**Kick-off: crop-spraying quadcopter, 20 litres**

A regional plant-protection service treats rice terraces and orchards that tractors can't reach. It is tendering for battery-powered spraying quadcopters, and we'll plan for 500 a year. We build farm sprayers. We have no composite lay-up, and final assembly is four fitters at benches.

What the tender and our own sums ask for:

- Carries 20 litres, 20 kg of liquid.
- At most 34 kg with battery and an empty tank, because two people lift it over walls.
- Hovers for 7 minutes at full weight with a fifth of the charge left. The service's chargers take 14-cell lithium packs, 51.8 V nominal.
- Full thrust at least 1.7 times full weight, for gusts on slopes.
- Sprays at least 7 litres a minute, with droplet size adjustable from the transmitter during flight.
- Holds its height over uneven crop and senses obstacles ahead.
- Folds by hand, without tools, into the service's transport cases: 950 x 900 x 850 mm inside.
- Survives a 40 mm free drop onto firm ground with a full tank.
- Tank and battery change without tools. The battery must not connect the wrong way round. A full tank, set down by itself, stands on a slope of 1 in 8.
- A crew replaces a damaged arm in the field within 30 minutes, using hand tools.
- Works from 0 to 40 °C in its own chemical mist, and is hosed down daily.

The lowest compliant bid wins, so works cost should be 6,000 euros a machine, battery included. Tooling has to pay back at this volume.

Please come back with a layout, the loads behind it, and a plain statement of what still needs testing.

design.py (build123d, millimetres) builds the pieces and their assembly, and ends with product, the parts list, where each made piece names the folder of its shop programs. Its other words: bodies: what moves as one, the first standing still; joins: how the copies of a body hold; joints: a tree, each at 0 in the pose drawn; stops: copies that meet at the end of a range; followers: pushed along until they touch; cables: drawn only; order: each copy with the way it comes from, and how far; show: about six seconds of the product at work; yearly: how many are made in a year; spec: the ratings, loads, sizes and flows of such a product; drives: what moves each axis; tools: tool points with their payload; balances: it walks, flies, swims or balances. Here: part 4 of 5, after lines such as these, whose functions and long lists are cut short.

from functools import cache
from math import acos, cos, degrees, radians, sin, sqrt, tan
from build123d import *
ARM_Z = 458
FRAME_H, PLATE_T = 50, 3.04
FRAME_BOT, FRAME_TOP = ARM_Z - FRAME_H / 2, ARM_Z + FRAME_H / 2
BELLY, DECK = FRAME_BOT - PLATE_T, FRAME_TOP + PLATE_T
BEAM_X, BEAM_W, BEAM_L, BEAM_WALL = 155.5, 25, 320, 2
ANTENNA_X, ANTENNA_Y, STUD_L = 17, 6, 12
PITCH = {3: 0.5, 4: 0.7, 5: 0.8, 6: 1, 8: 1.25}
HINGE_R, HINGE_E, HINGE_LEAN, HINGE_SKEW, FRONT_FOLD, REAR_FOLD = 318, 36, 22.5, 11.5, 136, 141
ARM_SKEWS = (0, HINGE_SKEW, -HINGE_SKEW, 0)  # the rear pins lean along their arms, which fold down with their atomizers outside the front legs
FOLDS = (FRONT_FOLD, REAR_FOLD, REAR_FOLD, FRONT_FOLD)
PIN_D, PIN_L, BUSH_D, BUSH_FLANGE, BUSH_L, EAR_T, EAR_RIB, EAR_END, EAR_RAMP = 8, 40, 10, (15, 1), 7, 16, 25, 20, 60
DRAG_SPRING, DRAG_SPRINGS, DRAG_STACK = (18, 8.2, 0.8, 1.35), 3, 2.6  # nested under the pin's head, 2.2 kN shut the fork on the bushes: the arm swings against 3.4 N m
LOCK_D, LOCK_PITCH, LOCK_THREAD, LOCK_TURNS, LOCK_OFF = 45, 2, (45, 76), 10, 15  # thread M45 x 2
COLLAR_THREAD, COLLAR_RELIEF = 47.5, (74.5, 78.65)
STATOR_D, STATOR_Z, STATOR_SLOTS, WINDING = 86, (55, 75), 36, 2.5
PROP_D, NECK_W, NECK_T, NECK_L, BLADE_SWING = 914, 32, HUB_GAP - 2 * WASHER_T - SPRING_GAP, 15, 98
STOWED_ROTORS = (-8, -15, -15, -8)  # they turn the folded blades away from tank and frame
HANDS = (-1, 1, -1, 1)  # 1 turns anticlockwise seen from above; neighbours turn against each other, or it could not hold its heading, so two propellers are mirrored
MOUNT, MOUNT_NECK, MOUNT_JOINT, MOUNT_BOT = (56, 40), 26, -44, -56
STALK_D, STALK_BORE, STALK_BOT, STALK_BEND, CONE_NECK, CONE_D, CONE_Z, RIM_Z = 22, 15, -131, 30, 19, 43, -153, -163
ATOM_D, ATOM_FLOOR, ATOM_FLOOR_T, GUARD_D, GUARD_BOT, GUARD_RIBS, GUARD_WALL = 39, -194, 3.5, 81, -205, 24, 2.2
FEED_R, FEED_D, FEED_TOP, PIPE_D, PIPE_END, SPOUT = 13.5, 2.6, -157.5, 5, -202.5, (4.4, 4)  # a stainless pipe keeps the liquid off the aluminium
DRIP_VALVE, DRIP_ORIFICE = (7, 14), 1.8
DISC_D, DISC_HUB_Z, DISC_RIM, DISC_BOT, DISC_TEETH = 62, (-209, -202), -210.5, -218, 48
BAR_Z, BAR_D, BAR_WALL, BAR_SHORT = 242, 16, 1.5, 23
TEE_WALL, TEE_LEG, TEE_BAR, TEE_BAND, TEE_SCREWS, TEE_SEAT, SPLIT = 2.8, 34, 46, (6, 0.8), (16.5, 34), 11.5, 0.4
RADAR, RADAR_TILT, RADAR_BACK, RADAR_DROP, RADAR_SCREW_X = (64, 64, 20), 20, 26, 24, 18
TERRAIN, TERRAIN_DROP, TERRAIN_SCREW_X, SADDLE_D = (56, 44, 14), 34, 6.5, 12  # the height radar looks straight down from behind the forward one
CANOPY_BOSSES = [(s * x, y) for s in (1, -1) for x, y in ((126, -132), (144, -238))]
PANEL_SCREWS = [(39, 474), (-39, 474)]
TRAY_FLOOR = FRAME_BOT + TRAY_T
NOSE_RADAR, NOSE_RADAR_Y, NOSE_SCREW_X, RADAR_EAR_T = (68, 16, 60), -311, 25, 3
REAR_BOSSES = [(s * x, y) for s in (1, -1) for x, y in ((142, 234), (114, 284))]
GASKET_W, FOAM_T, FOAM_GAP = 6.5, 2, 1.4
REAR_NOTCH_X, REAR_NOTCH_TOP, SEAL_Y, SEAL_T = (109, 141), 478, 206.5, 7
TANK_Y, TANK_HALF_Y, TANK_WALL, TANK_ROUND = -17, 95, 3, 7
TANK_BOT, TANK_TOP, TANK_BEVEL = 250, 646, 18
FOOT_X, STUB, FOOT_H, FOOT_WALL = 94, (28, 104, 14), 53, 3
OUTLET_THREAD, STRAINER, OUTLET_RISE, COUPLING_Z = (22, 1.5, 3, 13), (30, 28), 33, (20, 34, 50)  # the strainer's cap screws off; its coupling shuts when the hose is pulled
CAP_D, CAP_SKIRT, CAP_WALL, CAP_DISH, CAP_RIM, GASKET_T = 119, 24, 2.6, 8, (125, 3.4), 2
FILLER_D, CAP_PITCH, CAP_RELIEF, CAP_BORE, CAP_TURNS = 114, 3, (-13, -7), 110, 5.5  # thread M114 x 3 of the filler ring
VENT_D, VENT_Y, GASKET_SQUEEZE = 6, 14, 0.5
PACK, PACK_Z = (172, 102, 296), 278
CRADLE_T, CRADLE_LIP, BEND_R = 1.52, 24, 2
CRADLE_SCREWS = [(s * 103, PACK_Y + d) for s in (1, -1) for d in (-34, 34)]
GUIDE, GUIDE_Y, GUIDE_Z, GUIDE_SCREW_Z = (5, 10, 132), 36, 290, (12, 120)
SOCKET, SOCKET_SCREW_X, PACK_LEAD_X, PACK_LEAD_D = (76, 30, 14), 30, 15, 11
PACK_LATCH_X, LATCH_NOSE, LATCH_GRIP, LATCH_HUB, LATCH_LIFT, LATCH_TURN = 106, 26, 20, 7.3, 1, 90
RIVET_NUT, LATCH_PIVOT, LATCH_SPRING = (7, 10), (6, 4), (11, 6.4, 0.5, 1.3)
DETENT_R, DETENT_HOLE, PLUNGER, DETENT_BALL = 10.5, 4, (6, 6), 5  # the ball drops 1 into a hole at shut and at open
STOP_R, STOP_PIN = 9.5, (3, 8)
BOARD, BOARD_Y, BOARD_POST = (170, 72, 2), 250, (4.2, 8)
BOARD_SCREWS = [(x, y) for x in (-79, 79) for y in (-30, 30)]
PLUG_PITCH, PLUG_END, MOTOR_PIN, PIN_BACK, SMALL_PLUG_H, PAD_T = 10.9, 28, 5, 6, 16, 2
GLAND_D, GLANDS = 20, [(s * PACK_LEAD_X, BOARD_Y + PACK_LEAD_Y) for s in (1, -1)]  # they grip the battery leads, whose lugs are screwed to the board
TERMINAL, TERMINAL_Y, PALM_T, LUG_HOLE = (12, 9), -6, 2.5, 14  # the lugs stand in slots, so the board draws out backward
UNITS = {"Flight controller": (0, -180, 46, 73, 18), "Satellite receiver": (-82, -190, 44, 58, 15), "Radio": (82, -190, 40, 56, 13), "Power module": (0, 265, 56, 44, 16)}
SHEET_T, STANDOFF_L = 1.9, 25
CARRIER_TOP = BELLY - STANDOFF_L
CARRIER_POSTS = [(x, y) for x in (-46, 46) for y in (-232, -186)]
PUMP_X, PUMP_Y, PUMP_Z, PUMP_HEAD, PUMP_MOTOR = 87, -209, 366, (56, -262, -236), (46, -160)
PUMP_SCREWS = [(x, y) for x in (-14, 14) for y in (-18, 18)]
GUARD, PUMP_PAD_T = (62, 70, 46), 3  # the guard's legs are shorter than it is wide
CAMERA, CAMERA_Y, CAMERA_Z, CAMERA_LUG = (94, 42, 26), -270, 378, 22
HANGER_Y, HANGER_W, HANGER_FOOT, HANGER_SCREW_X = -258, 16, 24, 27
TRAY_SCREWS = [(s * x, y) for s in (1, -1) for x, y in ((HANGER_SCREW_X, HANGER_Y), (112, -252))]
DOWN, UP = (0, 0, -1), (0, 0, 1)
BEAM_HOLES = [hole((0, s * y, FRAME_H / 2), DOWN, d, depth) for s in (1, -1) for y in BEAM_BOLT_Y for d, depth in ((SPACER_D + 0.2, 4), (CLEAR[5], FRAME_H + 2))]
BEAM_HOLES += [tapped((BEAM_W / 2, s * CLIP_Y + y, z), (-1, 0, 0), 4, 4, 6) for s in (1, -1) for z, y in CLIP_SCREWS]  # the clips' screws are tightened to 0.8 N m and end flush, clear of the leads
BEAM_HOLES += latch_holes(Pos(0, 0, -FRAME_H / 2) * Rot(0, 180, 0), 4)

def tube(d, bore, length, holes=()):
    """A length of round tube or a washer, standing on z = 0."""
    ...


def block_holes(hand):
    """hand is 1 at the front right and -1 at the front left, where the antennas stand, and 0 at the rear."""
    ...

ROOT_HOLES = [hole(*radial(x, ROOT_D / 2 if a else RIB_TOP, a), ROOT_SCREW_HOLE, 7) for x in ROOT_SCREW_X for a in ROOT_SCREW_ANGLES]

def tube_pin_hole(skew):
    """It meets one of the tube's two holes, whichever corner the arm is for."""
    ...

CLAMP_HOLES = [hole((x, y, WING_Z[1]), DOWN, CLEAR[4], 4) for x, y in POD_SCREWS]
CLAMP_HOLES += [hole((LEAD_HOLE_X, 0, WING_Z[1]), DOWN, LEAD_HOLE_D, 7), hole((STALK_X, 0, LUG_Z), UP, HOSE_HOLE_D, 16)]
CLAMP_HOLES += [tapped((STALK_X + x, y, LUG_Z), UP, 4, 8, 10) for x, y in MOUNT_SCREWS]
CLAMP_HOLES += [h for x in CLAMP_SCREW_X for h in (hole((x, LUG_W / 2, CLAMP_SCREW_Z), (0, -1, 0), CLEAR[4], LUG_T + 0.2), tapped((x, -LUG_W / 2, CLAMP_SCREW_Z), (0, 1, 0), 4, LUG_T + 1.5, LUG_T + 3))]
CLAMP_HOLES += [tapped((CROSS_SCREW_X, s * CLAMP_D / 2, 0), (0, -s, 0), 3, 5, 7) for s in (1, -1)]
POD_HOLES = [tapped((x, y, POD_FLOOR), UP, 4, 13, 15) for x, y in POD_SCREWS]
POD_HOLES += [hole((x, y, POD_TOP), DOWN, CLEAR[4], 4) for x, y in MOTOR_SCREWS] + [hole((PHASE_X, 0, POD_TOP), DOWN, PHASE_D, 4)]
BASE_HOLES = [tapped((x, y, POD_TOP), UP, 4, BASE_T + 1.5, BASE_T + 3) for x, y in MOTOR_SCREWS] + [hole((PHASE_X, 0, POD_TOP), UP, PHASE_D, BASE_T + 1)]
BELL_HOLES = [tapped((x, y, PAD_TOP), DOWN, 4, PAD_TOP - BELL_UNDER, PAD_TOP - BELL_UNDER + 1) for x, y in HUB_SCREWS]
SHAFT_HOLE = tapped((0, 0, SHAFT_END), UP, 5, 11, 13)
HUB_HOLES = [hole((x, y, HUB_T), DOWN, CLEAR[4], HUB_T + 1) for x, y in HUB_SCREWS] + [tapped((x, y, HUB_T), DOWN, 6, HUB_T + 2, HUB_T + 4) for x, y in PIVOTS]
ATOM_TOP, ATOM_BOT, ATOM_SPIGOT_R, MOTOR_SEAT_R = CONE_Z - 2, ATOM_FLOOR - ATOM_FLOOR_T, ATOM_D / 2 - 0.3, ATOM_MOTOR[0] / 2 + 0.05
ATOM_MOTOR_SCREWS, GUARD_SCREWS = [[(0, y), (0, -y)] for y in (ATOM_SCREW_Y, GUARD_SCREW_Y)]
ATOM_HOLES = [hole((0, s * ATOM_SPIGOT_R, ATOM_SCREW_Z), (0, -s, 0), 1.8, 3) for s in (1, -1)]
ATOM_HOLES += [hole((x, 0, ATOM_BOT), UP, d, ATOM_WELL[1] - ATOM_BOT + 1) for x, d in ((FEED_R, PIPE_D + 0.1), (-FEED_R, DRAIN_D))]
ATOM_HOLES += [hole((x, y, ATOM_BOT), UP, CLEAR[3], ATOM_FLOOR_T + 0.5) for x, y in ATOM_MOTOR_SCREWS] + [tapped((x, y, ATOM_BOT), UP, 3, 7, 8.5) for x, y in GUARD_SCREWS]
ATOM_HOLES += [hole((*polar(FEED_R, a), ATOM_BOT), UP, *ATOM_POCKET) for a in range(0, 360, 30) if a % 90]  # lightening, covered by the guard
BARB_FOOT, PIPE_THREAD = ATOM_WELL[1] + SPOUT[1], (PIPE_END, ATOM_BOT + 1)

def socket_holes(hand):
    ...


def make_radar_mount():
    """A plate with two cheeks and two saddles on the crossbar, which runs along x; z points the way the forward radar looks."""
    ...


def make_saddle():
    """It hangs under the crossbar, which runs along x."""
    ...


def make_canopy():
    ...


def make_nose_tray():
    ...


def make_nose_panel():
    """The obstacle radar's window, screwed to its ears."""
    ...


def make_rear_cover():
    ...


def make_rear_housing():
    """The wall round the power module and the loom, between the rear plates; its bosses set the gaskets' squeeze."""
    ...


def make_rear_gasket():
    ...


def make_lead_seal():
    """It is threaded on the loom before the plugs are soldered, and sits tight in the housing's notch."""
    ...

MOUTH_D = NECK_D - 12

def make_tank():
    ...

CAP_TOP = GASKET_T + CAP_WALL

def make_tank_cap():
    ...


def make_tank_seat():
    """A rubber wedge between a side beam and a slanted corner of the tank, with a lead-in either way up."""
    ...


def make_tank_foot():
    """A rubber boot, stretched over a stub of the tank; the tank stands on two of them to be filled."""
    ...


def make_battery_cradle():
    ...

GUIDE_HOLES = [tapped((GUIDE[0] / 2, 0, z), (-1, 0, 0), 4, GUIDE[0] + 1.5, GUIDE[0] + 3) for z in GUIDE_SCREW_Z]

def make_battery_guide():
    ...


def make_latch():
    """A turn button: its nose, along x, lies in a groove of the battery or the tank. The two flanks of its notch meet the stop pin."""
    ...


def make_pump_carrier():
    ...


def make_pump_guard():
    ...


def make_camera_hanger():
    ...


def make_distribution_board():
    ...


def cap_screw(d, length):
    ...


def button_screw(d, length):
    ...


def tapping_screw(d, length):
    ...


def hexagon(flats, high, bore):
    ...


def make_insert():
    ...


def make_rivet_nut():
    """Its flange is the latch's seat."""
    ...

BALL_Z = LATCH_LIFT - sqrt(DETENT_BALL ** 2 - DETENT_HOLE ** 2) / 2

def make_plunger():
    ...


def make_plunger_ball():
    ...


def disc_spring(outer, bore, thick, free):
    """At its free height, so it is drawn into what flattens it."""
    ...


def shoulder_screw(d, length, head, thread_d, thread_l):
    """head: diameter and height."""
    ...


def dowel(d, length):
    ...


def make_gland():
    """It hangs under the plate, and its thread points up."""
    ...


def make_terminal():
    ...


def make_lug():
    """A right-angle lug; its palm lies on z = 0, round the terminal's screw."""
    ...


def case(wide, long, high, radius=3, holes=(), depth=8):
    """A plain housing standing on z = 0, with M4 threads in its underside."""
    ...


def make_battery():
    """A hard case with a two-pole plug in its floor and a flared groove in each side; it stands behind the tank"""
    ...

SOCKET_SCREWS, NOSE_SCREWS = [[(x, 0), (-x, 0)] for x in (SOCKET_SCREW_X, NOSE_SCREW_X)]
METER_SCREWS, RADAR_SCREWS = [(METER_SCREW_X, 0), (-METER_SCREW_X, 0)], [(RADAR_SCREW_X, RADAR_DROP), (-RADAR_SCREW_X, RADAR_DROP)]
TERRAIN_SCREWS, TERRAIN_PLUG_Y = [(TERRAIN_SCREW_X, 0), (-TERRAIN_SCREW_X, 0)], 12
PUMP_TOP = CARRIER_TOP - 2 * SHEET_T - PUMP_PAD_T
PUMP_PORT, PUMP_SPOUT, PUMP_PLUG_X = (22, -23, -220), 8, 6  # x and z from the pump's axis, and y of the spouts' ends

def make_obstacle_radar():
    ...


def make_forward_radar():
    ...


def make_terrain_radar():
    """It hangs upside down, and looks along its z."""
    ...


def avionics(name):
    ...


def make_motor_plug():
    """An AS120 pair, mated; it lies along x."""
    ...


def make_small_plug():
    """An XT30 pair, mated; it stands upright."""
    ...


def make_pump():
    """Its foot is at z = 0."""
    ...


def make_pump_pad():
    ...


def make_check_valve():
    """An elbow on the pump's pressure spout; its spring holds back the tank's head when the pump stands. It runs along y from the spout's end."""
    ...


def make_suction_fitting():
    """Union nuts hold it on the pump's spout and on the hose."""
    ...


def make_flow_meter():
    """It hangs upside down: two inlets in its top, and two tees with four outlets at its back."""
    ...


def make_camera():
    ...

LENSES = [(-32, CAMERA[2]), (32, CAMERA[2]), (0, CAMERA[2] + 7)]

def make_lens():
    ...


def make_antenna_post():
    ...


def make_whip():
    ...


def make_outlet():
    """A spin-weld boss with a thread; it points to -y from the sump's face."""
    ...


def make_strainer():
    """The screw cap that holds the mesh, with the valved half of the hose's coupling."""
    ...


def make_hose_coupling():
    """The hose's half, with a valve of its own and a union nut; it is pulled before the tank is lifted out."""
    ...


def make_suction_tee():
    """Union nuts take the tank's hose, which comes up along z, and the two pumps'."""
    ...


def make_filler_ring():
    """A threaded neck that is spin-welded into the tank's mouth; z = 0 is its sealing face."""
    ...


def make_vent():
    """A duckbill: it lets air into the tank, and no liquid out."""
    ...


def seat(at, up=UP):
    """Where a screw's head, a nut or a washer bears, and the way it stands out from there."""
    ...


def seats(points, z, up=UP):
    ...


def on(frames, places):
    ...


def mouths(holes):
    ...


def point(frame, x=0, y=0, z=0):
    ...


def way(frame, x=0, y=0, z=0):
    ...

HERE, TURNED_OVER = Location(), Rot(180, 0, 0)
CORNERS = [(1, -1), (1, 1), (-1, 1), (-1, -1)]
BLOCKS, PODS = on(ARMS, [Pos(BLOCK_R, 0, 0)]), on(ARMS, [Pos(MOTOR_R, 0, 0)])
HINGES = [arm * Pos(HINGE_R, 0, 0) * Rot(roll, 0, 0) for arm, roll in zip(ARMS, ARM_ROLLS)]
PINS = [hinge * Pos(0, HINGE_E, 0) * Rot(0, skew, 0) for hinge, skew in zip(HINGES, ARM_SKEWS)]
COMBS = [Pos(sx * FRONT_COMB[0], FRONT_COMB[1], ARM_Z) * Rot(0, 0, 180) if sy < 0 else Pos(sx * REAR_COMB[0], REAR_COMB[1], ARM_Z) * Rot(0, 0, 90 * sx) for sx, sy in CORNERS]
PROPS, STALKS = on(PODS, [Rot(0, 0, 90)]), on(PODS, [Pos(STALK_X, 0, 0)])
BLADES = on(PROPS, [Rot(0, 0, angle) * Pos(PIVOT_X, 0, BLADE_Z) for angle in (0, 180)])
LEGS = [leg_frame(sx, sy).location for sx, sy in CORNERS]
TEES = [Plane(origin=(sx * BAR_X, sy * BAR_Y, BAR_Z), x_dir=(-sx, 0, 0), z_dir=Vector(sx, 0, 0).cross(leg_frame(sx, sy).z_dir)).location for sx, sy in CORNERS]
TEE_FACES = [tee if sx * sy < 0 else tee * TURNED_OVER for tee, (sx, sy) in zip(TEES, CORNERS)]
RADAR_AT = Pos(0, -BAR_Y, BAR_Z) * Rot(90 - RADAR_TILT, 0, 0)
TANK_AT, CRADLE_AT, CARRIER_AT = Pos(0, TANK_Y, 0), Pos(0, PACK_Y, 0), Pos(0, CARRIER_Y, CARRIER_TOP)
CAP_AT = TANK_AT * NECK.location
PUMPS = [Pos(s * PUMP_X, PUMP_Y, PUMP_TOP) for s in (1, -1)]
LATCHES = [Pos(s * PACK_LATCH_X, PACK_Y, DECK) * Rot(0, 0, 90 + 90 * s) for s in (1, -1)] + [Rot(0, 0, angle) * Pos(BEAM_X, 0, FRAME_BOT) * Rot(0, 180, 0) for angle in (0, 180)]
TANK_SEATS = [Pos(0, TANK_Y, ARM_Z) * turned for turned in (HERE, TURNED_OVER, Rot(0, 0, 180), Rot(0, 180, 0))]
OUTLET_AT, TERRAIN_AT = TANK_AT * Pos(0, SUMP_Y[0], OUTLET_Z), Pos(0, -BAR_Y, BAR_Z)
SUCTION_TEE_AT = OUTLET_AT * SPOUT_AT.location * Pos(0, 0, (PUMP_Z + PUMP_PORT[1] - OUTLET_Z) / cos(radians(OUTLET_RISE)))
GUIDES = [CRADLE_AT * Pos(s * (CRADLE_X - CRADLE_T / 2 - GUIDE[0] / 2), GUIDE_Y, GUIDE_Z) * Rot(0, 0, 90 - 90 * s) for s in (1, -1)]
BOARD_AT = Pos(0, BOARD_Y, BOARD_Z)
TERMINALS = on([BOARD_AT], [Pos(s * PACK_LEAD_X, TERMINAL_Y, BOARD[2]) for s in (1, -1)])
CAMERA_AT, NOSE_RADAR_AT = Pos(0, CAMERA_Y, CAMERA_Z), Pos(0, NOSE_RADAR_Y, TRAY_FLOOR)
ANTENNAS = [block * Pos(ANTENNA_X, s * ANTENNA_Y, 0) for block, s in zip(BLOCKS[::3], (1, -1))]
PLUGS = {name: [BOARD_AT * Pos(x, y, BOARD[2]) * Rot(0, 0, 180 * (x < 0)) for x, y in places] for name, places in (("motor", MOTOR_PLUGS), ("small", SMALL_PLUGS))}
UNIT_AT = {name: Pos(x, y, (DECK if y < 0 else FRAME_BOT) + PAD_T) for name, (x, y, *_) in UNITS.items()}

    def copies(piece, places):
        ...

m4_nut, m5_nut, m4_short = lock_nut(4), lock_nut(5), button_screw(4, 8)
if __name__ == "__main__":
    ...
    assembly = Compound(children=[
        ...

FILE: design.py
        *copies(m4_nut, on(TEE_FACES, seats([(x, 0) for x in TEE_SCREWS], -TEE_SEAT, DOWN))),  # Tee nut
        RADAR_AT * make_radar_mount(),  # Radar mount-1
        RADAR_AT * Pos(0, -RADAR_DROP, RADAR_BACK) * make_forward_radar(),  # Forward radar-1
        *copies(make_saddle(), on([TERRAIN_AT], [Pos(x, y, 0) for x, y in TERRAIN_SCREWS])),  # Saddle
        TERRAIN_AT * Pos(0, 0, -TERRAIN_DROP) * TURNED_OVER * make_terrain_radar(),  # Terrain radar-1
        *copies(cap_screw(4, 50), on([TERRAIN_AT], seats(TERRAIN_SCREWS, BAR_D / 2))),  # Terrain screw
        *copies(button_screw(4, 40), on([RADAR_AT], seats([(x, 0) for x, _ in RADAR_SCREWS], -BAR_D / 2, DOWN))),  # Radar screw

        HERE * make_canopy(),  # Canopy-1
        HERE * make_nose_tray(),  # Nose tray-1
        HERE * make_nose_panel(),  # Nose panel-1
        HERE * make_rear_cover(),  # Rear cover-1
        HERE * make_rear_housing(),  # Rear housing-1
        *copies(make_rear_gasket(), [Pos(0, 0, z) for z in (FRAME_BOT, FRAME_TOP - FOAM_T, DECK)]),  # Rear gasket
        *copies(make_lead_seal(), [Pos(0, SEAL_Y, 0) * Rot(0, 0, angle) for angle in (0, 180)]),  # Lead seal
        *copies(make_insert(), seats(CANOPY_BOSSES + REAR_BOSSES, DECK, DOWN)),  # Cover insert
        *copies(cap_screw(4, 10), seats(CANOPY_BOSSES, FRAME_TOP, DOWN)),  # Canopy screw
        *copies(cap_screw(4, 65), seats(REAR_BOSSES, BELLY, DOWN)),  # Rear cover screw
        *copies(button_screw(4, 14), seats(TRAY_SCREWS, TRAY_FLOOR)),  # Tray screw
        *copies(m4_nut, [seat((x, y, BELLY - SHEET_T * (y == HANGER_Y)), DOWN) for x, y in TRAY_SCREWS]),  # Tray nut
        NOSE_RADAR_AT * make_obstacle_radar(),  # Obstacle radar-1
        *copies(tapping_screw(2.9, 9.5), [seat((x, NOSE_RADAR_Y + RADAR_EAR_T, z), (0, 1, 0)) for x, z in PANEL_SCREWS]),  # Panel screw
        *copies(m4_short, seats([(x, NOSE_RADAR_Y) for x, _ in NOSE_SCREWS], FRAME_BOT, DOWN)),  # Nose screw
        *copies(make_antenna_post(), on(ANTENNAS, [Pos(0, 0, DECK - ARM_Z)])),  # Antenna post
        *copies(make_whip(), on(ANTENNAS, [seat((0, 0, BELLY - ARM_Z), DOWN)])),  # Whip antenna
        *copies(case(34, 34, PAD_T), on(UNIT_AT.values(), [Pos(0, 0, -PAD_T)])),  # Foam pad
        UNIT_AT["Flight controller"] * avionics("Flight controller"),  # Flight controller-1
        UNIT_AT["Satellite receiver"] * avionics("Satellite receiver"),  # Satellite receiver-1
        UNIT_AT["Radio"] * avionics("Radio"),  # Radio-1
        UNIT_AT["Power module"] * avionics("Power module"),  # Power module-1

        BOARD_AT * make_distribution_board(),  # Distribution board-1
        *copies(make_motor_plug(), PLUGS["motor"]),  # Motor plug
        *copies(make_small_plug(), PLUGS["small"]),  # Small plug
        *copies(tube(BOARD_POST[0], 3, BOARD_POST[1]), on([BOARD_AT], seats(BOARD_SCREWS, -BOARD_POST[1]))),  # Board post
        *copies(button_screw(3, 6), on([BOARD_AT], seats(BOARD_SCREWS, BOARD[2]))),  # Board screw
        *copies(tube(LUG_HOLE + 0.3, PACK_LEAD_D, PLATE_T + 2), seats(GLANDS, FRAME_TOP - 1)),  # Deck bush
        *copies(make_gland(), [Pos(x, y, BELLY) * TURNED_OVER * Rot(0, 0, 90) for x, y in GLANDS]),  # Lead gland
        *copies(hexagon(26, 4, GLAND_D), [Pos(x, y, FRAME_BOT) * Rot(0, 0, 90) for x, y in GLANDS]),  # Gland nut
        *copies(make_terminal(), TERMINALS),  # Board terminal
        *copies(make_lug(), on(TERMINALS, [Pos(0, 0, TERMINAL[1])])),  # Battery lug
        *copies(button_screw(6, 10), on(TERMINALS, [Pos(0, 0, TERMINAL[1] + PALM_T)])),  # Lug screw
        CRADLE_AT * make_battery_cradle(),  # Battery cradle-1
        *copies(make_battery_guide(), GUIDES),  # Battery guide
        *copies(button_screw(4, 6), on(GUIDES, [seat((GUIDE[0] / 2 + CRADLE_T, 0, z), (1, 0, 0)) for z in GUIDE_SCREW_Z])),  # Guide screw
        *copies(button_screw(4, 12), seats(CRADLE_SCREWS, FRAME_BOT)),  # Cradle screw
        *copies(m4_nut, seats(CRADLE_SCREWS, BELLY - CRADLE_T, DOWN)),  # Cradle nut
        CRADLE_AT * Pos(0, 0, PACK_Z) * case(*SOCKET, holes=SOCKET_SCREWS),  # Battery socket-1
        *copies(m4_short, on([CRADLE_AT], seats(SOCKET_SCREWS, PACK_Z - CRADLE_T, DOWN))),  # Socket screw
        CRADLE_AT * Pos(0, 0, PACK_Z) * make_battery(),  # Battery-1
        *copies(make_latch(), on(LATCHES, [Pos(0, 0, LATCH_LIFT)])),  # Latch
        *copies(disc_spring(*LATCH_SPRING), on(LATCHES, [Pos(0, 0, LATCH_LIFT + PLATE_T)])),  # Latch washer
        *copies(shoulder_screw(*LATCH_PIVOT, (11, 3), 5, 8), on(LATCHES, [Pos(0, 0, LATCH_LIFT + LATCH_PIVOT[1])])),  # Latch screw
        *copies(make_rivet_nut(), LATCHES),  # Latch nut
        *copies(make_plunger(), on(LATCHES, [Pos(0, DETENT_R, 0)])),  # Latch plunger
        *copies(make_plunger_ball(), on(LATCHES, [Pos(0, DETENT_R, BALL_Z)])),  # Latch ball
        *copies(dowel(*STOP_PIN), on(LATCHES, [Pos(0, -STOP_R, -STOP_PIN[1] / 2)])),  # Latch stop

        TANK_AT * make_tank(),  # Tank-1
        CAP_AT * make_tank_cap(),  # Tank cap-1
        CAP_AT * make_filler_ring(),  # Filler ring-1
        CAP_AT * Pos(0, 0, -GASKET_SQUEEZE) * tube(CAP_BORE + 1, MOUTH_D, GASKET_T + GASKET_SQUEEZE),  # Cap gasket-1
        CAP_AT * Pos(0, VENT_Y, CAP_TOP - CAP_DISH) * make_vent(),  # Vent valve-1
        OUTLET_AT * make_outlet(),  # Tank outlet-1
        OUTLET_AT * make_strainer(),  # Strainer-1
        OUTLET_AT * make_hose_coupling(),  # Hose coupling-1
        SUCTION_TEE_AT * make_suction_tee(),  # Suction tee-1
        *copies(make_tank_seat(), TANK_SEATS),  # Tank seat
        *copies(make_tank_foot(), [Pos(s * FOOT_X, TANK_Y, TANK_BOT) for s in (1, -1)]),  # Tank foot
        CARRIER_AT * make_pump_carrier(),  # Pump carrier-1
        *copies(hexagon(7, STANDOFF_L, 4), seats(CARRIER_POSTS, CARRIER_TOP)),  # Carrier post
        *copies(button_screw(4, 10), seats(CARRIER_POSTS, FRAME_BOT) + seats(CARRIER_POSTS, CARRIER_TOP - SHEET_T, DOWN)),  # Carrier screw
        *copies(make_pump_guard(), on(PUMPS, [Pos(0, 0, PUMP_PAD_T + SHEET_T)])),  # Pump guard
        *copies(make_pump_pad(), PUMPS),  # Pump pad
        *copies(make_pump(), PUMPS),  # Pump
        *copies(button_screw(4, 16), on(PUMPS, seats(PUMP_SCREWS, CARRIER_TOP - PUMP_TOP))),  # Pump screw
        *copies(make_check_valve(), [Pos(s * (PUMP_X - PUMP_PORT[0]), PUMP_PORT[2], PUMP_Z + PUMP_PORT[1]) * Rot(0, 90 - 90 * s, 0) for s in (1, -1)]),  # Check valve
        *copies(make_suction_fitting(), [Pos(s * (PUMP_X + PUMP_PORT[0]), PUMP_PORT[2], PUMP_Z + PUMP_PORT[1]) for s in (1, -1)]),  # Suction fitting
        CARRIER_AT * Pos(0, 0, -SHEET_T) * Rot(0, 180, 0) * make_flow_meter(),  # Flow meter-1
        *copies(m4_short, on([CARRIER_AT], seats(METER_SCREWS, 0))),  # Meter screw
        *copies(make_camera_hanger(), [Pos(0, HANGER_Y, BELLY) * Rot(0, 0, angle) for angle in (0, 180)]),  # Camera hanger
        CAMERA_AT * make_camera(),  # Camera-1
        *copies(make_lens(), on([CAMERA_AT], [seat((x, -y, 0), (0, -1, 0)) for x, y in LENSES])),  # Camera lens
        *copies(button_screw(4, 10), [seat((s * (CAMERA_LUG / 2 + SHEET_T), HANGER_Y, CAMERA_Z), (s, 0, 0)) for s in (1, -1)]),  # Camera screw
    ])


# ---- The product
def made(material, finish, *names, **more):
    return {name: {"folder": name.lower().replace(" ", "_"), "material": material, "finish": finish, **more} for name in names}


def standard(size, *names, finish="stainless steel", **more):
    return {name: {"bought": size, "finish": finish, **more} for name in names}


def unit(description, finish, grams, **more):
    return {"bought": description, "finish": finish, "grams": grams, **more}


def thread(male, d, pitch, start, end):
    return {"male": male, "d": d, "pitch": pitch, "from": list(start), "to": list(end)}


def threads(points, depth=8, d=4, z=0):
    return [thread(False, d, PITCH[d], (x, y, z), (x, y, z + depth)) for x, y in points]


def planned(holes, wall=100):
    return [thread(False, h["tap"], PITCH[h["tap"]], h["at"], Vector(h["at"]) + Vector(h["along"]) * min(h["tap_depth"], wall)) for h in holes if "tap" in h]


def of(name, k=0, n=1):
    """The k-th set of n copies of a piece."""
    return [f"{name}-{k * n + i + 1}" for i in range(n)]


def one(name, k=0):
    return f"{name}-{k + 1}"


def blade(k, i):
    return one("Blade CCW" if HANDS[k] > 0 else "Blade CW", 2 * (k // 2) + i)


def block(k):
    return ("Right corner block-1", "Rear corner block-1", "Rear corner block-2", "Left corner block-1")[k]


def hinge_half(name, k):
    """An arm's root or sleeve."""
    return (f"Hinge {name}-1", f"Rear right {name}-1", f"Rear left {name}-1", f"Hinge {name}-2")[k]


def plugs(k):
    return [*of("Arm power plug", k, 2), one("Arm signal plug", k), one("Arm hose union", k)]


def socket(k):
    return one("Leg socket A" if k % 2 else "Leg socket B", k // 2)


def put(names, direction, travel, **more):
    return {"put": [names] if isinstance(names, str) else names, "from": list(direction), "travel": travel, **more}


def group(name, first, *steps):
    return {"group": name, "steps": [{"put": [first]}, *steps]}


BLACK, NYLON, RED, GREY = "#1b1b1d anodised aluminium", "#1d1d1f plastic", "#e8141a plastic", "#3a3a3c plastic"
ZINC_FLAKE = {"finish": "#8a8c8e paint", "material": "zinc-flake coated steel"}
SIDES = ("front right", "rear right", "rear left", "front left")
FOUR, RIGHT, LEFT, AHEAD, BEHIND = range(4), (1, 0, 0), (-1, 0, 0), (0, -1, 0), (0, 1, 0)
OUTRUNNER = "frameless outrunner motor 8620, 100 rpm/V, 52 V 2000 W, 5500 W peak"
ATOMIZER = "sealed brushless atomizer motor 20 x 28 with driver, 52 V 45 W, 120 W peak"
CAMERA_UNIT = "FPV camera with two LED lamps 12 V 6 W"
PLUNGER_UNIT = "press-fit ball plunger 6 x 7, 6 to 12 N"
STUD = [thread(True, 8, PITCH[8], (0, 0, 0), (0, 0, -STUD_L))]

PIECES = {
    **made("aluminium 6061-T6", BLACK, "Front lower plate", "Front upper plate", "Rear lower plate", "Rear upper plate", "Side beam", "Right corner block", "Left corner block", "Rear corner block",
           "Hinge root", "Rear right root", "Rear left root", "Leg", "Battery guide", "Motor clamp", "Motor base", "Motor bell", "Leg socket A", "Leg socket B", "Front crossbar", "Rear crossbar", "Latch",
           "Atomizer housing"),
    **made("aluminium 7075-T73", BLACK, "Hinge sleeve", "Rear right sleeve", "Rear left sleeve", threads=[thread(True, LOCK_D, LOCK_PITCH, *[(x, 0, 0) for x in LOCK_THREAD])]),
    **made("aluminium 6061-T6", BLACK, "Lock collar", threads=[thread(False, LOCK_D, LOCK_PITCH, (COLLAR_THREAD, 0, 0), (COLLAR_RELIEF[0], 0, 0))]),
    **made("aluminium 6061-T6", "aluminium", "Beam spacer", "Leg liner", "Skid dowel"),
    **made("aluminium 6061-T6", "#444446 anodised aluminium", "Skid"),
    **made("aluminium 7075-T6", "#303032 anodised aluminium", "Hub", "Hub plate", "Blade tang"),
    **made("aluminium 5052-H32", BLACK, "Pod cover", "Pump carrier", "Pump guard", "Camera hanger", "Battery cradle"),
    **made("aluminium A380", "#2a2a2c paint", "Pod housing"),
    **made("stainless steel 303", "stainless steel", "Motor shaft"),
    **made("stainless steel 316", "stainless steel", "Feed pipe", threads=[thread(True, PIPE_D, PITCH[5], *[(0, 0, z) for z in PIPE_THREAD])]),
    **made("PPS-GF40", GREY, "Blade CW", "Blade CCW"),
    **made("PA6-GF30", NYLON, "Stowage clip", "End cap", "Stalk mount", "Stalk flange", "Atomizer cap", "Atomizer guard", "Tee half A", "Tee half B", "Skid clamp half", "Radar mount", "Nose tray", "Rear housing"),
    **made("acetal (POM)", GREY, "Atomizer disc"),
    **made("ASA", RED, "Canopy", "Rear cover"),
    **made("ASA", "#161616 plastic", "Nose panel"),
    **made("HDPE", "#c9c9cb plastic", "Tank"),
    **made("PP", NYLON, "Tank cap", threads=[thread(False, FILLER_D, CAP_PITCH, (0, 0, -CAP_SKIRT), (0, 0, CAP_RELIEF[0]))]),
    **made("rubber EPDM", "black rubber", "Clip liner", "Tank foot", "Tank seat", "Lead seal", "Hinge boot", "Plug comb"),
    **made("foam", "#1c1c1c foam", "Rear gasket"),
    **made("FR4", "green", "Distribution board"),
    **standard("ISO4762 M5x65", "Beam bolt", "Block bolt"),
    **standard("ISO7380 M5x10", "Shaft screw"),
    **standard("ISO7380 M6x20", "Blade bolt", **ZINC_FLAKE),
    **standard("ISO7380 M6x10", "Lug screw"),
    **standard("ISO7380 M3x5", "Cross screw"),
    **standard("ISO7380 M4x8", "Socket screw", "Meter screw", "Nose screw", "Stalk screw"),
    **standard("ISO7380 M4x10", "Root screw", "Motor screw", "Carrier screw", "Camera screw"),
    **standard("ISO7380 M4x12", "Cradle screw"),
    **standard("ISO7380 M4x14", "Tray screw"),
    **standard("ISO7380 M4x16", "Pump screw"),
    **standard("ISO7380 M4x25", "Hub screw", **ZINC_FLAKE),
    **standard("ISO7380 M4x30", "Tee screw"),
    **standard("ISO7380 M4x35", "Leg bolt"),
    **standard("ISO7380 M4x40", "Radar screw"),
    **standard("ISO4762 M4x50", "Terrain screw"),
    **standard("ISO7380 M3x6", "Board screw"),
    **standard("ISO7380 M3x8", "Atomizer motor screw", "Guard screw"),
    **standard("ISO7380 M3x20", "Flange screw"),
    **standard("STANDOFF M3x8", "Board post"),
    **standard("ISO7380 M3x25", "Skid screw"),
    **standard("ISO4762 M4x10", "Canopy screw"),
    **standard("ISO4762 M4x12", "Pod screw"),
    **standard("ISO4762 M4x20", "Clamp screw"),
    **standard("ISO4762 M4x65", "Rear cover screw"),
    **standard("ISO7380 M4x6", "Clip screw", "Guide screw", **ZINC_FLAKE),
    **standard("TAPPING 2.2x9.5", "Atomizer screw", **ZINC_FLAKE),
    **standard("TAPPING 2.9x9.5", "Panel screw"),
    **standard("ISO10511 M3", "Skid nut", "Flange nut"),
    **standard("ISO10511 M4", "Disc nut", "Leg nut", "Tee nut", "Tray nut", "Cradle nut"),
    **standard("ISO7040 M5", "Block nut"),
    **standard("ISO2338 4x6", "Tube pin"),
    **standard("ISO2338 3x8", "Latch stop"),
    **standard("ORING 39.5x2", "Collar ring", finish="black rubber"),
    **standard("ISO7040 M6", "Hinge nut"),
    **standard("INSERT M4x8", "Cover insert", finish="brass"),
    **standard("BEARING 6001", "Bearing outer ring", "Bearing inner ring"),
    "Hinge pin": unit("ISO 7379 shoulder screw 8 x 40 M6, stainless", "stainless steel", 22, material="stainless steel 304", threads=[thread(True, 6, 1, (0, 0, -PIN_L), (0, 0, -PIN_L - 11))]),
    "Hinge bush": unit("flanged bronze bush 8 x 10 x 8", "brass", 2.8, material="phosphor bronze"),
    "Drag spring": unit("disc spring 18 x 8.2 x 0.8, free height 1.35, stainless", "stainless steel", 1.3, material="stainless spring steel 301", flexible=True),
    "Latch screw": unit("shoulder screw 6 x 4 M5, stainless", "stainless steel", 4, material="stainless steel 304", threads=[thread(True, 5, PITCH[5], (0, 0, -LATCH_PIVOT[1]), (0, 0, -LATCH_PIVOT[1] - 8))]),
    "Latch washer": unit("spring washer 6.4 x 11 x 0.5, free height 1.3", "stainless steel", 0.3, material="stainless spring steel 301", flexible=True),
    "Latch nut": unit("knurled blind rivet nut M5, stainless", "stainless steel", 2, material="stainless steel 304", threads=threads([(0, 0)], RIVET_NUT[1] + LATCH_LIFT, 5, -RIVET_NUT[1])),
    "Latch plunger": unit(PLUNGER_UNIT, "stainless steel", 0.6),
    "Latch ball": unit(PLUNGER_UNIT, "stainless steel", 0.5),
    "Bearing spring": unit("wave spring washer 24 x 27.5, free height 3, 70 N at 1.5", "stainless steel", 0.6, material="stainless spring steel 301"),
    "Bearing shim": unit("shim ring DIN 988 22 x 28 x 0.5", "stainless steel", 0.9, material="stainless steel 304"),
    "Circlip": unit("internal circlip DIN 472 28 x 1.2", "blackened steel", 1.8, material="spring steel", flexible=True),
    "Shaft ring": unit("spacer sleeve 12.1 x 16 x 3", "stainless steel", 2, material="stainless steel 304"),
    "Shaft spacer": unit("spacer sleeve 12.1 x 16 x 14", "stainless steel", 9.5, material="stainless steel 304"),
    "Shaft washer": unit("large washer ISO 7093 M5", "stainless steel", 1.5, material="stainless steel 304"),
    "Hub post": unit("spacer sleeve 4.2 x 7 x 10", "stainless steel", 2, material="stainless steel 304"),
    "Blade bush": unit("spacer sleeve 6.1 x 10 x 10", "stainless steel", 3.9, material="stainless steel 304"),
    "Blade washer": unit("acetal thrust washer 10.4 x 24 x 0.5", NYLON, 0.2, material="acetal (POM)"),
    "Blade spring": unit("disc spring DIN 2093 C 20 x 10.2 x 0.5, stainless", "stainless steel", 0.9, material="stainless spring steel 301", flexible=True),
    "Carrier post": unit("hexagon standoff M4 x 25, female", BLACK, 2, material="aluminium 6061-T6", threads=threads([(0, 0)], STANDOFF_L)),
    "Lead gland": unit("cable gland M20 x 1.5 for 6 to 12 mm, IP68", NYLON, 9, material="PA6", threads=[thread(True, GLAND_D, 1.5, (0, 0, 0), (0, 0, -8))]),
    "Gland nut": unit("gland lock nut M20 x 1.5", NYLON, 1.5, material="PA6", threads=[thread(False, GLAND_D, 1.5, (0, 0, 0), (0, 0, 4))]),
    "Board terminal": unit("solder-in screw terminal M6, 250 A", "brass", 7, material="brass C360", threads=threads([(0, 0)], TERMINAL[1] - 0.3, 6, 0.3)),
    "Battery lug": unit("right-angle crimp lug 25 mm2 M6", "copper", 13, material="copper"),
    "Saddle": unit("nylon saddle spacer 4.5 x 12 x 26, for 16 mm tube", NYLON, 3, material="PA6"),
    "Feed clamp": unit("one-ear hose clamp 7.5, closed on the feed hose", "stainless steel", 0.5, material="stainless steel 304"),
    "Lead bush": unit("rubber sleeve grommet 8.6 x 11 x 10", "black rubber", 0.5, material="rubber EPDM"),
    "Hose bush": unit("rubber sleeve grommet 13.6 x 16 x 15", "black rubber", 1.1, material="rubber EPDM"),
    "Cover bush": unit("rubber sleeve grommet 15.6 x 18 x 6.5", "black rubber", 0.5, material="rubber EPDM"),
    "Deck bush": unit("rubber sleeve grommet 11 x 14 x 5", "black rubber", 0.4, material="rubber EPDM"),
    "Foam pad": unit("damping foam tape 34 x 34 x 2", "black rubber", 1, material="foam"),
    "Pump pad": unit("rubber mounting pad of the pump", "black rubber", 7, material="rubber NR"),
    "Foam sleeve": unit("foam grip tube 19 x 38", "#1c1c1c foam", 18, material="foam"),
    "Stalk": unit("rubber hose EPDM 15 x 22, cut to 75", "black rubber", 18, material="rubber EPDM"),
    **{name: unit("stepless one-ear hose clamp 23.5 x 7", "blackened steel", 3, material="stainless steel 304") for name in ("Stalk clamp", "Boot clamp")},
    "Cap gasket": unit("flat gasket FKM 100 x 111 x 2.5", "black rubber", 8, material="rubber FKM"),
    "Vent valve": unit("duckbill vent valve 6 mm", "black rubber", 0.3, material="silicone"),
    "Atomizer seal": unit("shaft lip seal FKM 5 x 9 x 2", "black rubber", 0.2, material="rubber FKM"),
    "Tank outlet": unit("spin-weld tank boss M22 x 1.5", NYLON, 5, material="HDPE", threads=[thread(True, *OUTLET_THREAD[:2], *[(0, -y, 0) for y in OUTLET_THREAD[2:]])]),
    "Strainer": unit("screw-on 50 mesh strainer with gasket and self-closing quick coupling", NYLON, 20, material="PP", threads=[thread(False, *OUTLET_THREAD[:2], (0, -OUTLET_THREAD[2] - 1, 0), (0, -OUTLET_THREAD[3], 0))]),
    "Suction tee": unit("tee with union nuts, for one 13 mm and two 10 mm hoses", NYLON, 10, material="acetal (POM)"),
    "Suction fitting": unit("straight fitting with union nuts, 8 mm spout to 10 mm hose", NYLON, 5, material="acetal (POM)"),
    "Drip valve": unit("screw-on anti-drip jet M5 with O-ring, 0.3 bar, 1.8 mm orifice", "stainless steel", 3, material="stainless steel 316", threads=threads([(0, 0)], PIPE_END - ATOM_BOT - 0.6, 5, DRIP_VALVE[1])),
    "Arm hose union": unit("push-in union for 6 mm hose", NYLON, 4, material="acetal (POM)"),
    "Atomizer hose union": unit("miniature push-in union for 6 mm hose", NYLON, 2, material="acetal (POM)"),
    "Arm power plug": unit("latching sealed single-pole connector pair, IP67, plus and minus of opposite gender, 60 V 150 A peak", "#b01818 plastic", 9),
    "Arm signal plug": unit("keyed sealed signal connector pair M8, IP67", NYLON, 6),
    "Atomizer plug": unit("keyed sealed miniature connector pair, 60 V 3 A", NYLON, 1),
    "Phase plug": unit("sealed 4 mm bullet plug in a coloured sleeve, 60 V 120 A peak", "#d8a512 plastic", 2.3),
    "Filler ring": unit("spin-weld filler neck M114 x 3", NYLON, 48, material="HDPE", threads=[thread(True, FILLER_D, CAP_PITCH, (0, 0, CAP_RELIEF[1] - 1), (0, 0, -CAP_SKIRT))]),
    "Arm tube": unit("carbon fibre tube 36 x 32 x 550 with a glass outer ply", "#3b3b3d plastic", 182, material="carbon fibre"),
    "Stator": unit(OUTRUNNER, "copper", 480),
    "Magnet ring": unit(OUTRUNNER, "#2c2c2e paint", 245),
    "Speed controller": unit("potted brushless speed controller 14S 80 A, 150 A peak, with lamp and atomizer outputs", NYLON, 110),
    "Lamp": unit("navigation lamp LED 12 V 1 W", "#55555a plastic", 6),
    "Atomizer motor": unit(ATOMIZER, "stainless steel", 58, threads=threads(ATOM_MOTOR_SCREWS, 6, 3, ATOM_FLOOR)),
    "Atomizer shaft": unit(ATOMIZER, "stainless steel", 6, threads=[thread(True, 4, PITCH[4], (0, 0, DISC_HUB_Z[0] + 1), (0, 0, DISC_HUB_Z[0] - 6.5))]),
    "Battery": unit("lithium polymer battery 14S 51.8 V 28 Ah in a hard case, with protection board and thermistor", GREY, 9100),
    "Battery socket": unit("anti-spark battery socket 300 A, 500 A peak", "#d8a512 plastic", 70, threads=threads(SOCKET_SCREWS)),
    "Motor plug": unit("AS120 right-angle connector pair, 60 V 60 A, 120 A peak", "#d8a512 plastic", 16),
    "Small plug": unit("XT30 connector pair, 60 V 15 A", "#d8a512 plastic", 2),

    "Pump": unit("brushless diaphragm pump with driver 52 V 60 W, 4 L/min", NYLON, 390, threads=threads(PUMP_SCREWS, -11)),
    "Check valve": unit("elbow check valve 0.3 bar with union nuts, for 8 mm spout and hose", NYLON, 8, material="acetal (POM)"),
    "Hose coupling": unit("self-closing quick coupling insert with a union nut, for 13 mm hose", NYLON, 6, material="acetal (POM)"),
    "Flow meter": unit("two-channel flow meter with outlet tees 5 V", NYLON, 95, threads=threads(METER_SCREWS)),
    "Camera": unit(CAMERA_UNIT, NYLON, 85, threads=[thread(False, 4, PITCH[4], *[(s * CAMERA_LUG / 2, HANGER_Y - CAMERA_Y, 0) for s in (1, -1)])]),
    "Camera lens": unit(CAMERA_UNIT, "#d5d5d5 plastic", 1),
    "Forward radar": unit("forward radar 24 GHz 12 V 2 W, IP67", NYLON, 95, threads=threads(RADAR_SCREWS)),
    "Terrain radar": unit("terrain radar 60 GHz 12 V 1.5 W, IP67", NYLON, 55, threads=threads(TERRAIN_SCREWS, 10)),
    "Obstacle radar": unit("obstacle radar 77 GHz 12 V 2.5 W, IP67", NYLON, 85, threads=threads(NOSE_SCREWS)),
    "Antenna post": unit("helical satellite antenna, M8 stud", NYLON, 30, threads=STUD),
    "Whip antenna": unit("whip antenna 2.4 GHz, M8 stud", NYLON, 12, threads=STUD),
    "Flight controller": unit("agricultural flight controller 5 V 5 W, IP67", GREY, 85),
    "Satellite receiver": unit("RTK satellite receiver with compass 5 V 2 W, IP67", GREY, 50),
    "Radio": unit("radio and video link 12 V 4 W, IP67", GREY, 45),
    "Power module": unit("power module 60 V to 12 V 5 A and 5 V 3 A, IP67", GREY, 70),
}
for name, holes in {"Right corner block": block_holes(1), "Left corner block": block_holes(-1), "Rear corner block": block_holes(0), "Battery guide": GUIDE_HOLES, "Atomizer housing": ATOM_HOLES,
                    "Motor clamp": CLAMP_HOLES, "Pod housing": POD_HOLES, "Motor base": BASE_HOLES,
                    "Motor shaft": [SHAFT_HOLE], "Hub": HUB_HOLES, "Motor bell": BELL_HOLES, "Leg socket A": socket_holes(1), "Leg socket B": socket_holes(-1)}.items():
    PIECES[name]["threads"] = planned(holes)
PIECES["Side beam"]["threads"] = planned(BEAM_HOLES, BEAM_WALL)

# Screws in tapped metal go in with thread locker, which the joins leave out
LATCH_HOSTS = ("Rear upper plate-1", "Rear upper plate-1", "Side beam-1", "Side beam-2")
BODIES = {"frame": ["Front lower plate-1"], "cap": ["Tank cap-1", "Cap gasket-1", "Vent valve-1"]}
JOINTS = [{"name": "filler cap", "type": "screw", "on": "frame", "moves": "cap", "at": point(CAP_AT), "axis": way(CAP_AT, z=1), "pitch": CAP_PITCH, "range": [0, 360 * CAP_TURNS], "comes_out": True}]
JOINS = [["Tank-1", "Side beam-1", "rests"], ["Tank-1", "Side beam-2", "rests"], ["Battery-1", "Battery cradle-1", "rests"], ["Tank outlet-1", "Tank-1", "weld"], ["Filler ring-1", "Tank-1", "weld"],
         *[[one(name, i), one("Pump", i), "press"] for name in ("Check valve", "Suction fitting") for i in (0, 1)], ["Hose coupling-1", "Strainer-1", "press"],  # held by their nuts and catch
         *[[one("Tank seat", i), one("Side beam", i // 2), "glue"] for i in FOUR], *[[seal, "Rear housing-1", "glue"] for seal in of("Lead seal", 0, 2)],
         *[[one("Rear gasket", i), plate, "glue"] for i, plate in enumerate(("Rear lower plate-1", "Rear upper plate-1", "Rear upper plate-1"))],
         ["Cap gasket-1", "Tank cap-1", "press"], ["Vent valve-1", "Tank cap-1", "snap"], *[[foot, "Tank-1", "press"] for foot in of("Tank foot", 0, 2)],
         *[[insert, "Canopy-1", "press"] for insert in of("Cover insert", 0, 4)], *[[insert, "Rear cover-1", "press"] for insert in of("Cover insert", 1, 4)],  # knurled, and melted in
         *[[one(name, k), host, how] for k, host in enumerate(LATCH_HOSTS) for name, how in (("Latch nut", "crimp"), ("Latch plunger", "press"), ("Latch stop", "press"))],
         *[[part, "Distribution board-1", "solder"] for part in of("Motor plug", 0, 4) + of("Small plug", 0, 3) + of("Board terminal", 0, 2)],
         *[[one("Foam pad", i), other, "glue"] for i, name in enumerate(UNITS) for other in (one(name), "Front upper plate-1" if UNITS[name][1] < 0 else "Rear lower plate-1")],
         *[[part, "Rear upper plate-1", "press"] for part in of("Board post", 0, 4) + of("Deck bush", 0, 2)]]
STOPS, DRIVES, FOLLOWERS = [], [], []


def stowed(k):
    """What is done before an arm folds: the collar is run back and the blades are laid along the arm. The rear arms go first."""
    side, front = SIDES[k], k in (0, 3)
    first = {**stowed(k ^ 1), f"{SIDES[k ^ 1]} fold": REAR_FOLD} if front else {}
    return {**first, f"{side} lock": 360 * LOCK_TURNS, f"{side} blade 1": 90, f"{side} blade 2": -90, f"{side} rotor": STOWED_ROTORS[k]}


for k, side in enumerate(SIDES):
    hinge, pod, root, sleeve, latch = HINGES[k], PODS[k], hinge_half("root", k), hinge_half("sleeve", k), f"latch {k + 1}"
    BODIES[f"{side} arm"] = [c for name, n in (("Tube pin", 1), ("Hinge bush", 2), ("Arm tube", 1), ("Motor clamp", 1), ("Clamp screw", 2), ("Cross screw", 2), ("Pod cover", 1), ("Speed controller", 1),
                                               ("Pod housing", 1), ("Pod screw", 4), ("End cap", 1), ("Lamp", 1), ("Motor base", 1), ("Motor screw", 4), ("Stator", 1), ("Bearing outer ring", 2),
                                               ("Bearing shim", 1), ("Circlip", 2), ("Lead bush", 1), ("Hose bush", 1), ("Cover bush", 1), ("Stalk mount", 1), ("Stalk screw", 2), ("Bearing spring", 1),
                                               ("Phase plug", 3), ("Stalk flange", 1), ("Flange screw", 4), ("Flange nut", 4), ("Atomizer plug", 1), ("Atomizer hose union", 1)) for c in of(name, k, n)] + [sleeve]
    BODIES[f"{side} sprayer"] = [c for name, n in (("Stalk", 1), ("Atomizer cap", 1), ("Atomizer housing", 1), ("Atomizer screw", 2), ("Atomizer seal", 1), ("Atomizer motor", 1), ("Atomizer motor screw", 2),
                                                   ("Atomizer guard", 1), ("Guard screw", 2), ("Feed pipe", 1), ("Drip valve", 1), ("Feed clamp", 1)) for c in of(name, k, n)]
    for body, clamp in zip(("arm", "sprayer"), of("Stalk clamp", k, 2)):
        BODIES[f"{side} {body}"].append(clamp)
        JOINS.append([clamp, one("Stalk", k), "crimp"])
    BODIES[f"{side} collar"] = [one("Lock collar", k), one("Collar ring", k)]
    BODIES[f"{side} rotor"] = [c for name, n in (("Motor bell", 1), ("Magnet ring", 1), ("Motor shaft", 1), ("Bearing inner ring", 2), ("Shaft ring", 1), ("Shaft spacer", 1), ("Shaft washer", 1), ("Shaft screw", 1), ("Hub", 1),
                                                 ("Hub post", 4), ("Blade bush", 2), ("Blade washer", 4), ("Blade spring", 2), ("Hub plate", 1), ("Hub screw", 4), ("Blade bolt", 2)) for c in of(name, k, n)]
    BODIES[f"{side} disc"] = [one("Atomizer shaft", k), one("Atomizer disc", k), one("Disc nut", k)]
    BODIES[latch], BODIES[f"{latch} detent"] = of("Latch", k), of("Latch ball", k)
    JOINTS += [
        {"name": f"{side} fold", "type": "hinge", "on": "frame", "moves": f"{side} arm", "at": point(PINS[k]), "axis": way(PINS[k], z=1), "range": [0, FOLDS[k]], "holds_by": [one("Lock collar", k), root],
         "after": stowed(k)},
        {"name": f"{side} lock", "type": "screw", "on": f"{side} arm", "moves": f"{side} collar", "at": point(hinge), "axis": way(hinge, x=1), "pitch": LOCK_PITCH, "range": [0, 360 * LOCK_OFF], "comes_out": True,
         "holds_by": [one("Collar ring", k), sleeve]},
        {"name": f"{side} rotor", "type": "hinge", "on": f"{side} arm", "moves": f"{side} rotor", "at": point(pod, z=STATOR_Z[0]), "axis": [0, 0, HANDS[k]]},
        {"name": f"{side} stalk", "type": "hinge", "on": f"{side} arm", "moves": f"{side} sprayer", "at": point(STALKS[k], z=(MOUNT_BOT + STALK_BOT) / 2), "axis": way(pod, y=-1), "range": [0, STALK_BEND], "flexes": one("Stalk", k)},
        {"name": f"{side} atomizer", "type": "hinge", "on": f"{side} sprayer", "moves": f"{side} disc", "at": point(STALKS[k], z=ATOM_FLOOR), "axis": [0, 0, 1]},
        {"name": latch, "type": "hinge", "on": "frame", "moves": latch, "at": point(LATCHES[k]), "axis": way(LATCHES[k], z=1), "range": [0, LATCH_TURN], "holds_by": [one("Latch ball", k), one("Latch", k)]},
        {"name": f"{latch} detent", "type": "slide", "on": "frame", "moves": f"{latch} detent", "at": point(LATCHES[k], y=DETENT_R), "axis": way(LATCHES[k], z=1), "range": [-1.5, 0.1]}]
    FOLLOWERS.append({"joint": f"{latch} detent", "between": [one("Latch ball", k), one("Latch", k)], "toward": 1})
    STOPS += [{"joint": latch, "at": at, "between": [one("Latch", k), one("Latch stop", k)]} for at in (0, LATCH_TURN)]
    for i in (0, 1):
        name, posts = f"{side} blade {i + 1}", of("Hub post", k, 4)
        BODIES[name] = [blade(k, i), one("Blade tang", 2 * k + i)]
        JOINS.append([*BODIES[name], "overmould"])
        JOINTS.append({"name": name, "type": "hinge", "on": f"{side} rotor", "moves": name, "at": point(BLADES[2 * k + i]), "axis": [0, 0, 1], "range": [-BLADE_SWING, BLADE_SWING],
                       "holds_by": [one("Blade washer", 4 * k + 2 * i + 1), blade(k, i)]})
        STOPS += [{"joint": name, "at": at, "between": [blade(k, i), post]} for at, post in zip((BLADE_SWING, -BLADE_SWING), (posts[3], posts[2]) if i == 0 else posts[:2])]
    STOPS += [{"joint": f"{side} fold", "at": 0, "between": [sleeve, root]}, {"joint": f"{side} fold", "at": FOLDS[k], "between": [one("Arm tube", k), one("Clip liner", k)]}]
    DRIVES += [{"joint": f"{side} rotor", "by": [one("Stator", k), one("Magnet ring", k)], "rated": 5.2, "peak": 10.6, "speed": 4300 * 6},
               {"joint": f"{side} atomizer", "by": [one("Atomizer motor", k), one("Atomizer shaft", k)], "rated": 0.04, "peak": 0.12, "speed": 8000 * 6}]
    JOINS += [[one(a, k), one(b, k), how] for a, b, how in (
        ("Boot clamp", "Hinge boot", "crimp"), ("Motor clamp", "Arm tube", "clamp"), ("End cap", "Arm tube", "glue"), ("Lamp", "End cap", "glue"), ("Speed controller", "Pod cover", "glue"),
        ("Stator", "Motor base", "glue"), ("Feed pipe", "Atomizer housing", "glue"), ("Magnet ring", "Motor bell", "glue"), ("Motor shaft", "Motor bell", "press"), ("Atomizer seal", "Atomizer housing", "press"),
        ("Stalk", "Stalk flange", "press"), ("Stalk", "Atomizer cap", "press"), ("Clip liner", "Stowage clip", "glue"), ("Foam sleeve", "Leg", "press"), ("Skid dowel", "Leg", "glue"),
        ("Lead bush", "Motor base", "press"), ("Hose bush", "Motor clamp", "glue"), ("Cover bush", "Pod cover", "press"), ("Feed clamp", "Feed pipe", "crimp"))]
    JOINS += [[one("Arm tube", k), sleeve, "glue"], [one("Tube pin", k), sleeve, "press"], [one("Hinge boot", k), root, "press"], [one("Bearing outer ring", 2 * k + 1), one("Motor base", k), "press"]]
    JOINS += [[c, host, "press"] for copies, host in ((of("Hinge bush", k, 2), sleeve), (of("Bearing inner ring", k, 2), one("Motor shaft", k)), (of("Phase plug", k, 3), one("Speed controller", k))) for c in copies]
    JOINS += [[c, host, "snap"] for copies, host in ((of("Circlip", k, 2), one("Motor base", k)), (plugs(k), one("Plug comb", k))) for c in copies]
    JOINS += [[one("Plug comb", k), f"{'Front' if CORNERS[k][1] < 0 else 'Rear'} {plate} plate-1", "glue"] for plate in ("lower", "upper")]


def arm_steps(k):
    """Motor, atomizer, hinge and arm are built on the bench. The arm's plugs are fed through the corner block one at a time, the root is screwed on, and the plugs are mated and clipped in."""
    pin, pod, c, n = PINS[k], PODS[k], lambda name: one(name, k), lambda name, count: of(name, k, count)
    out, across, bearings = way(pod, x=1), way(pod, y=1), list(zip(n("Bearing outer ring", 2), n("Bearing inner ring", 2)))
    back, washers, circlips, inward = way(pod, y=-1), n("Blade washer", 4), n("Circlip", 2), way(pod, x=-1)
    return [
        group(f"bell {k}", c("Motor bell"), put(c("Motor shaft"), UP, 50), put(c("Magnet ring"), DOWN, 40), put(c("Shaft ring"), DOWN, 40)),
        group(f"motor {k}", c("Motor base"), put(list(bearings[1]), DOWN, 45), put(circlips[1], DOWN, 40), put(c("Shaft spacer"), DOWN, 40), put(list(bearings[0]), DOWN, 25), put(c("Bearing spring"), DOWN, 15),
              put(c("Bearing shim"), DOWN, 15), put(circlips[0], DOWN, 15), put(c("Stator"), UP, 40), put(f"@bell {k}", UP, 45), put(c("Shaft washer"), DOWN, 15), put(c("Shaft screw"), DOWN, 25),
              put(c("Pod housing"), DOWN, 20), put(n("Motor screw", 4), DOWN, 35), put(c("Lead bush"), DOWN, 35)),
        group(f"feed {k}", c("Feed pipe"), put(c("Feed clamp"), UP, 15)),
        # The atomizer's lead is longer than its hose, so its plug passes both nipples ahead of the hose's end
        group(f"stalk {k}", c("Stalk"), put(n("Stalk clamp", 2)[0], UP, 15), put(n("Stalk clamp", 2)[1], DOWN, 15), put(c("Stalk flange"), UP, 20), put(c("Atomizer cap"), DOWN, 20)),
        group(f"atomizer {k}", c("Atomizer housing"), put(c("Atomizer seal"), UP, 50), put([c("Atomizer motor"), c("Atomizer shaft")], UP, 70), put(n("Atomizer motor screw", 2), DOWN, 25),
              put(f"@feed {k}", UP, 55), put(c("Atomizer guard"), DOWN, 30), put(n("Guard screw", 2), DOWN, 25), put(c("Drip valve"), DOWN, 15), put(c("Atomizer disc"), DOWN, 20), put(c("Disc nut"), DOWN, 15),
              put(f"@stalk {k}", UP, 20), *[put(screw, side, 15) for screw, side in zip(n("Atomizer screw", 2), (across, back))], put([c("Atomizer hose union"), c("Atomizer plug")], UP, 20)),
        group(f"collar {k}", c("Lock collar"), put(c("Collar ring"), out, 15)),
        group(f"arm {k}", hinge_half("sleeve", k), *[put(bush, way(pin, z=s), 25) for bush, s in zip(n("Hinge bush", 2), (1, -1))], put(c("Arm tube"), out, 70),
              put(c("Tube pin"), way(HINGES[k] * mouths([tube_pin_hole(ARM_SKEWS[k])])[0], z=1), 15), put(hinge_half("root", k), way(pin, x=-1), 70),
              *[put(spring, way(pin, z=1), 15) for spring in n("Drag spring", DRAG_SPRINGS)], put(c("Hinge pin"), way(pin, z=1), 60), put(c("Hinge nut"), way(pin, z=-1), 20), put(f"@collar {k}", out, 590),
              put(c("Motor clamp"), out, 110), *[put(screw, side, 15) for screw, side in zip(n("Cross screw", 2), (across, back))], put(n("Clamp screw", 2), across, 40),
              put(c("End cap"), out, 25), put(c("Lamp"), out, 20), put(c("Pod cover"), UP, 10), put(c("Cover bush"), UP, 10), put(c("Speed controller"), UP, 10), put(n("Phase plug", 3), out, 15),
              put(f"@motor {k}", UP, 35), put(n("Pod screw", 4), DOWN, 25),
              put(c("Hose bush"), DOWN, 20), put(c("Stalk mount"), DOWN, 15), put(n("Stalk screw", 2), DOWN, 25), put(f"@atomizer {k}", DOWN, 50),
              *[put(n(name, 4)[i::2], lift, travel, path=[way(pod, z=lift[2] * travel), way(pod, y=60 * s)]) for name, lift, travel in (("Flange screw", DOWN, 22), ("Flange nut", UP, 7)) for i, s in enumerate((-1, 1))],
              put(c("Hinge boot"), inward, 60), put(c("Boot clamp"), inward, 30)),
        put(f"@arm {k}", out, 70), *[put(screw, way(HINGES[k] * mouth, z=1), 20) for screw, mouth in zip(n("Root screw", len(ROOT_HOLES)), mouths(ROOT_HOLES))],
        put(plugs(k), way(COMBS[k], y=1), 20),
        *[group(f"blade {k} {i}", one("Blade tang", 2 * k + i), put(blade(k, i), UP, 15)) for i in (0, 1)],
        put(c("Hub"), UP, 10), put(n("Hub post", 4) + n("Blade bush", 2), UP, 10), put(washers[::2], UP, 15), *[put(f"@blade {k} {i}", UP, 20) for i in (0, 1)], put(washers[1::2], UP, 10),
        put(n("Blade spring", 2), UP, 10), put(c("Hub plate"), UP, 10), put(n("Hub screw", 4) + n("Blade bolt", 2), UP, 40)]


def latch_seat_steps(k):
    return [put([one(name, k) for name in names], way(LATCHES[k], z=1), 15) for names in (("Latch nut", "Latch stop"), ("Latch plunger", "Latch ball"))]


def gear_steps(s):
    """One side of the landing gear: two legs with their sockets, and the skid between them."""
    steps, (first, second) = [], ((0, 1), (3, 2))[s]
    for k in (first, second):
        leg, inward = LEGS[k], (0, -CORNERS[k][1], 0)
        steps.append(group(f"leg {k}", one("Leg", k), {"put": of("Foam sleeve", k), "along": one("Leg", k)}, put(one("Skid dowel", k), inward, 40), put(one("Leg liner", k), way(leg, z=1), 70),
                           put(socket(k), way(leg, z=1), 45), put(one("Leg bolt", k), way(leg, y=1), 45), put(one("Leg nut", k), way(leg, y=-1), 15)))
    halves, screws, nuts = [[c for k in (first, second) for c in of(name, k, 2)] for name in ("Skid clamp half", "Skid screw", "Skid nut")]
    return [*steps, group(f"gear {s}", one("Skid", s), put(f"@leg {first}", AHEAD, 40), put(f"@leg {second}", BEHIND, 40), put(halves[::2], DOWN, 20), put(halves[1::2], UP, 20),
                          put(screws, DOWN, 35), put(nuts, UP, 15)), put(f"@gear {s}", DOWN, 30), put(of("Beam bolt", s, 4), UP, 75)]


def tee_steps(k):
    return [put(one("Tee half A", k), way(TEES[k], z=1), 20), put(one("Tee half B", k), way(TEES[k], z=-1), 20), put(of("Tee screw", k, 2), way(TEE_FACES[k], z=1), 40), put(of("Tee nut", k, 2), way(TEE_FACES[k], z=-1), 15)]


ORDER = [
    {"put": ["Front lower plate-1"]}, put(of("Carrier post", 0, 4), DOWN, 10), put(of("Carrier screw", 0, 4), UP, 20),
    put("Nose tray-1", UP, 10), put(of("Camera hanger", 0, 2), DOWN, 10), put(of("Tray screw", 0, 4), UP, 25), put(of("Tray nut", 0, 4), DOWN, 15),
    put("Camera-1", AHEAD, 30), put(of("Camera lens", 0, 3), AHEAD, 10), put("Camera screw-1", RIGHT, 15), put("Camera screw-2", LEFT, 15),
    group("nose", "Obstacle radar-1", put("Nose panel-1", AHEAD, 15), put(of("Panel screw", 0, 2), BEHIND, 20)), put("@nose", UP, 30), put(of("Nose screw", 0, 2), DOWN, 20),
    # The frame's loom is drawn through the beams, plugs and all, before the spacers go in
    *[step for i in (0, 1) for step in (group(f"beam {i}", one("Side beam", i), *latch_seat_steps(2 + i), put(of("Tank seat", i, 2), (LEFT, RIGHT)[i], 10)), put(f"@beam {i}", UP, 20))], put(of("Beam spacer", 0, 8), UP, 55),
    group("cradle", "Battery cradle-1", put(of("Battery guide", 0, 2), BEHIND, 30), put(of("Guide screw", 0, 2), RIGHT, 15), put(of("Guide screw", 1, 2), LEFT, 15)),
    group("rear floor", "Rear lower plate-1", put(of("Lead gland", 0, 2), DOWN, 15), put(of("Gland nut", 0, 2), UP, 10), put("@cradle", DOWN, 10), put(of("Cradle screw", 0, 4), UP, 20), put(of("Cradle nut", 0, 4), DOWN, 15),
          put("Battery socket-1", UP, 200), put(of("Socket screw", 0, 2), DOWN, 15), put("Rear gasket-1", UP, 40), put(of("Lead seal", 0, 2), UP, 10), put("Rear housing-1", UP, 50)),
    put("@rear floor", DOWN, 70), put([block(k) for k in FOUR], UP, 60), put(of("Plug comb", 0, 4), UP, 10), put("Front upper plate-1", UP, 40),
    group("rear deck", "Rear upper plate-1", *latch_seat_steps(0), *latch_seat_steps(1), put(of("Board post", 0, 4), DOWN, 15), put(of("Deck bush", 0, 2), UP, 10), put("Rear gasket-2", DOWN, 10),
          put("Rear gasket-3", UP, 10)), put("@rear deck", UP, 40),
    put(of("Block bolt", 0, 16), UP, 75), put(of("Block nut", 0, 16), DOWN, 15), put(of("Whip antenna", 0, 2), DOWN, 20),
    group("pumps", "Pump carrier-1", put(of("Pump guard", 0, 2), DOWN, 10), put(of("Pump pad", 0, 2), DOWN, 60), put(of("Pump", 0, 2), DOWN, 60), put(of("Pump screw", 0, 8), UP, 30),
          put(of("Check valve", 0, 2) + of("Suction fitting", 0, 2), BEHIND, 20), put("Flow meter-1", DOWN, 70), put(of("Meter screw", 0, 2), UP, 25)),
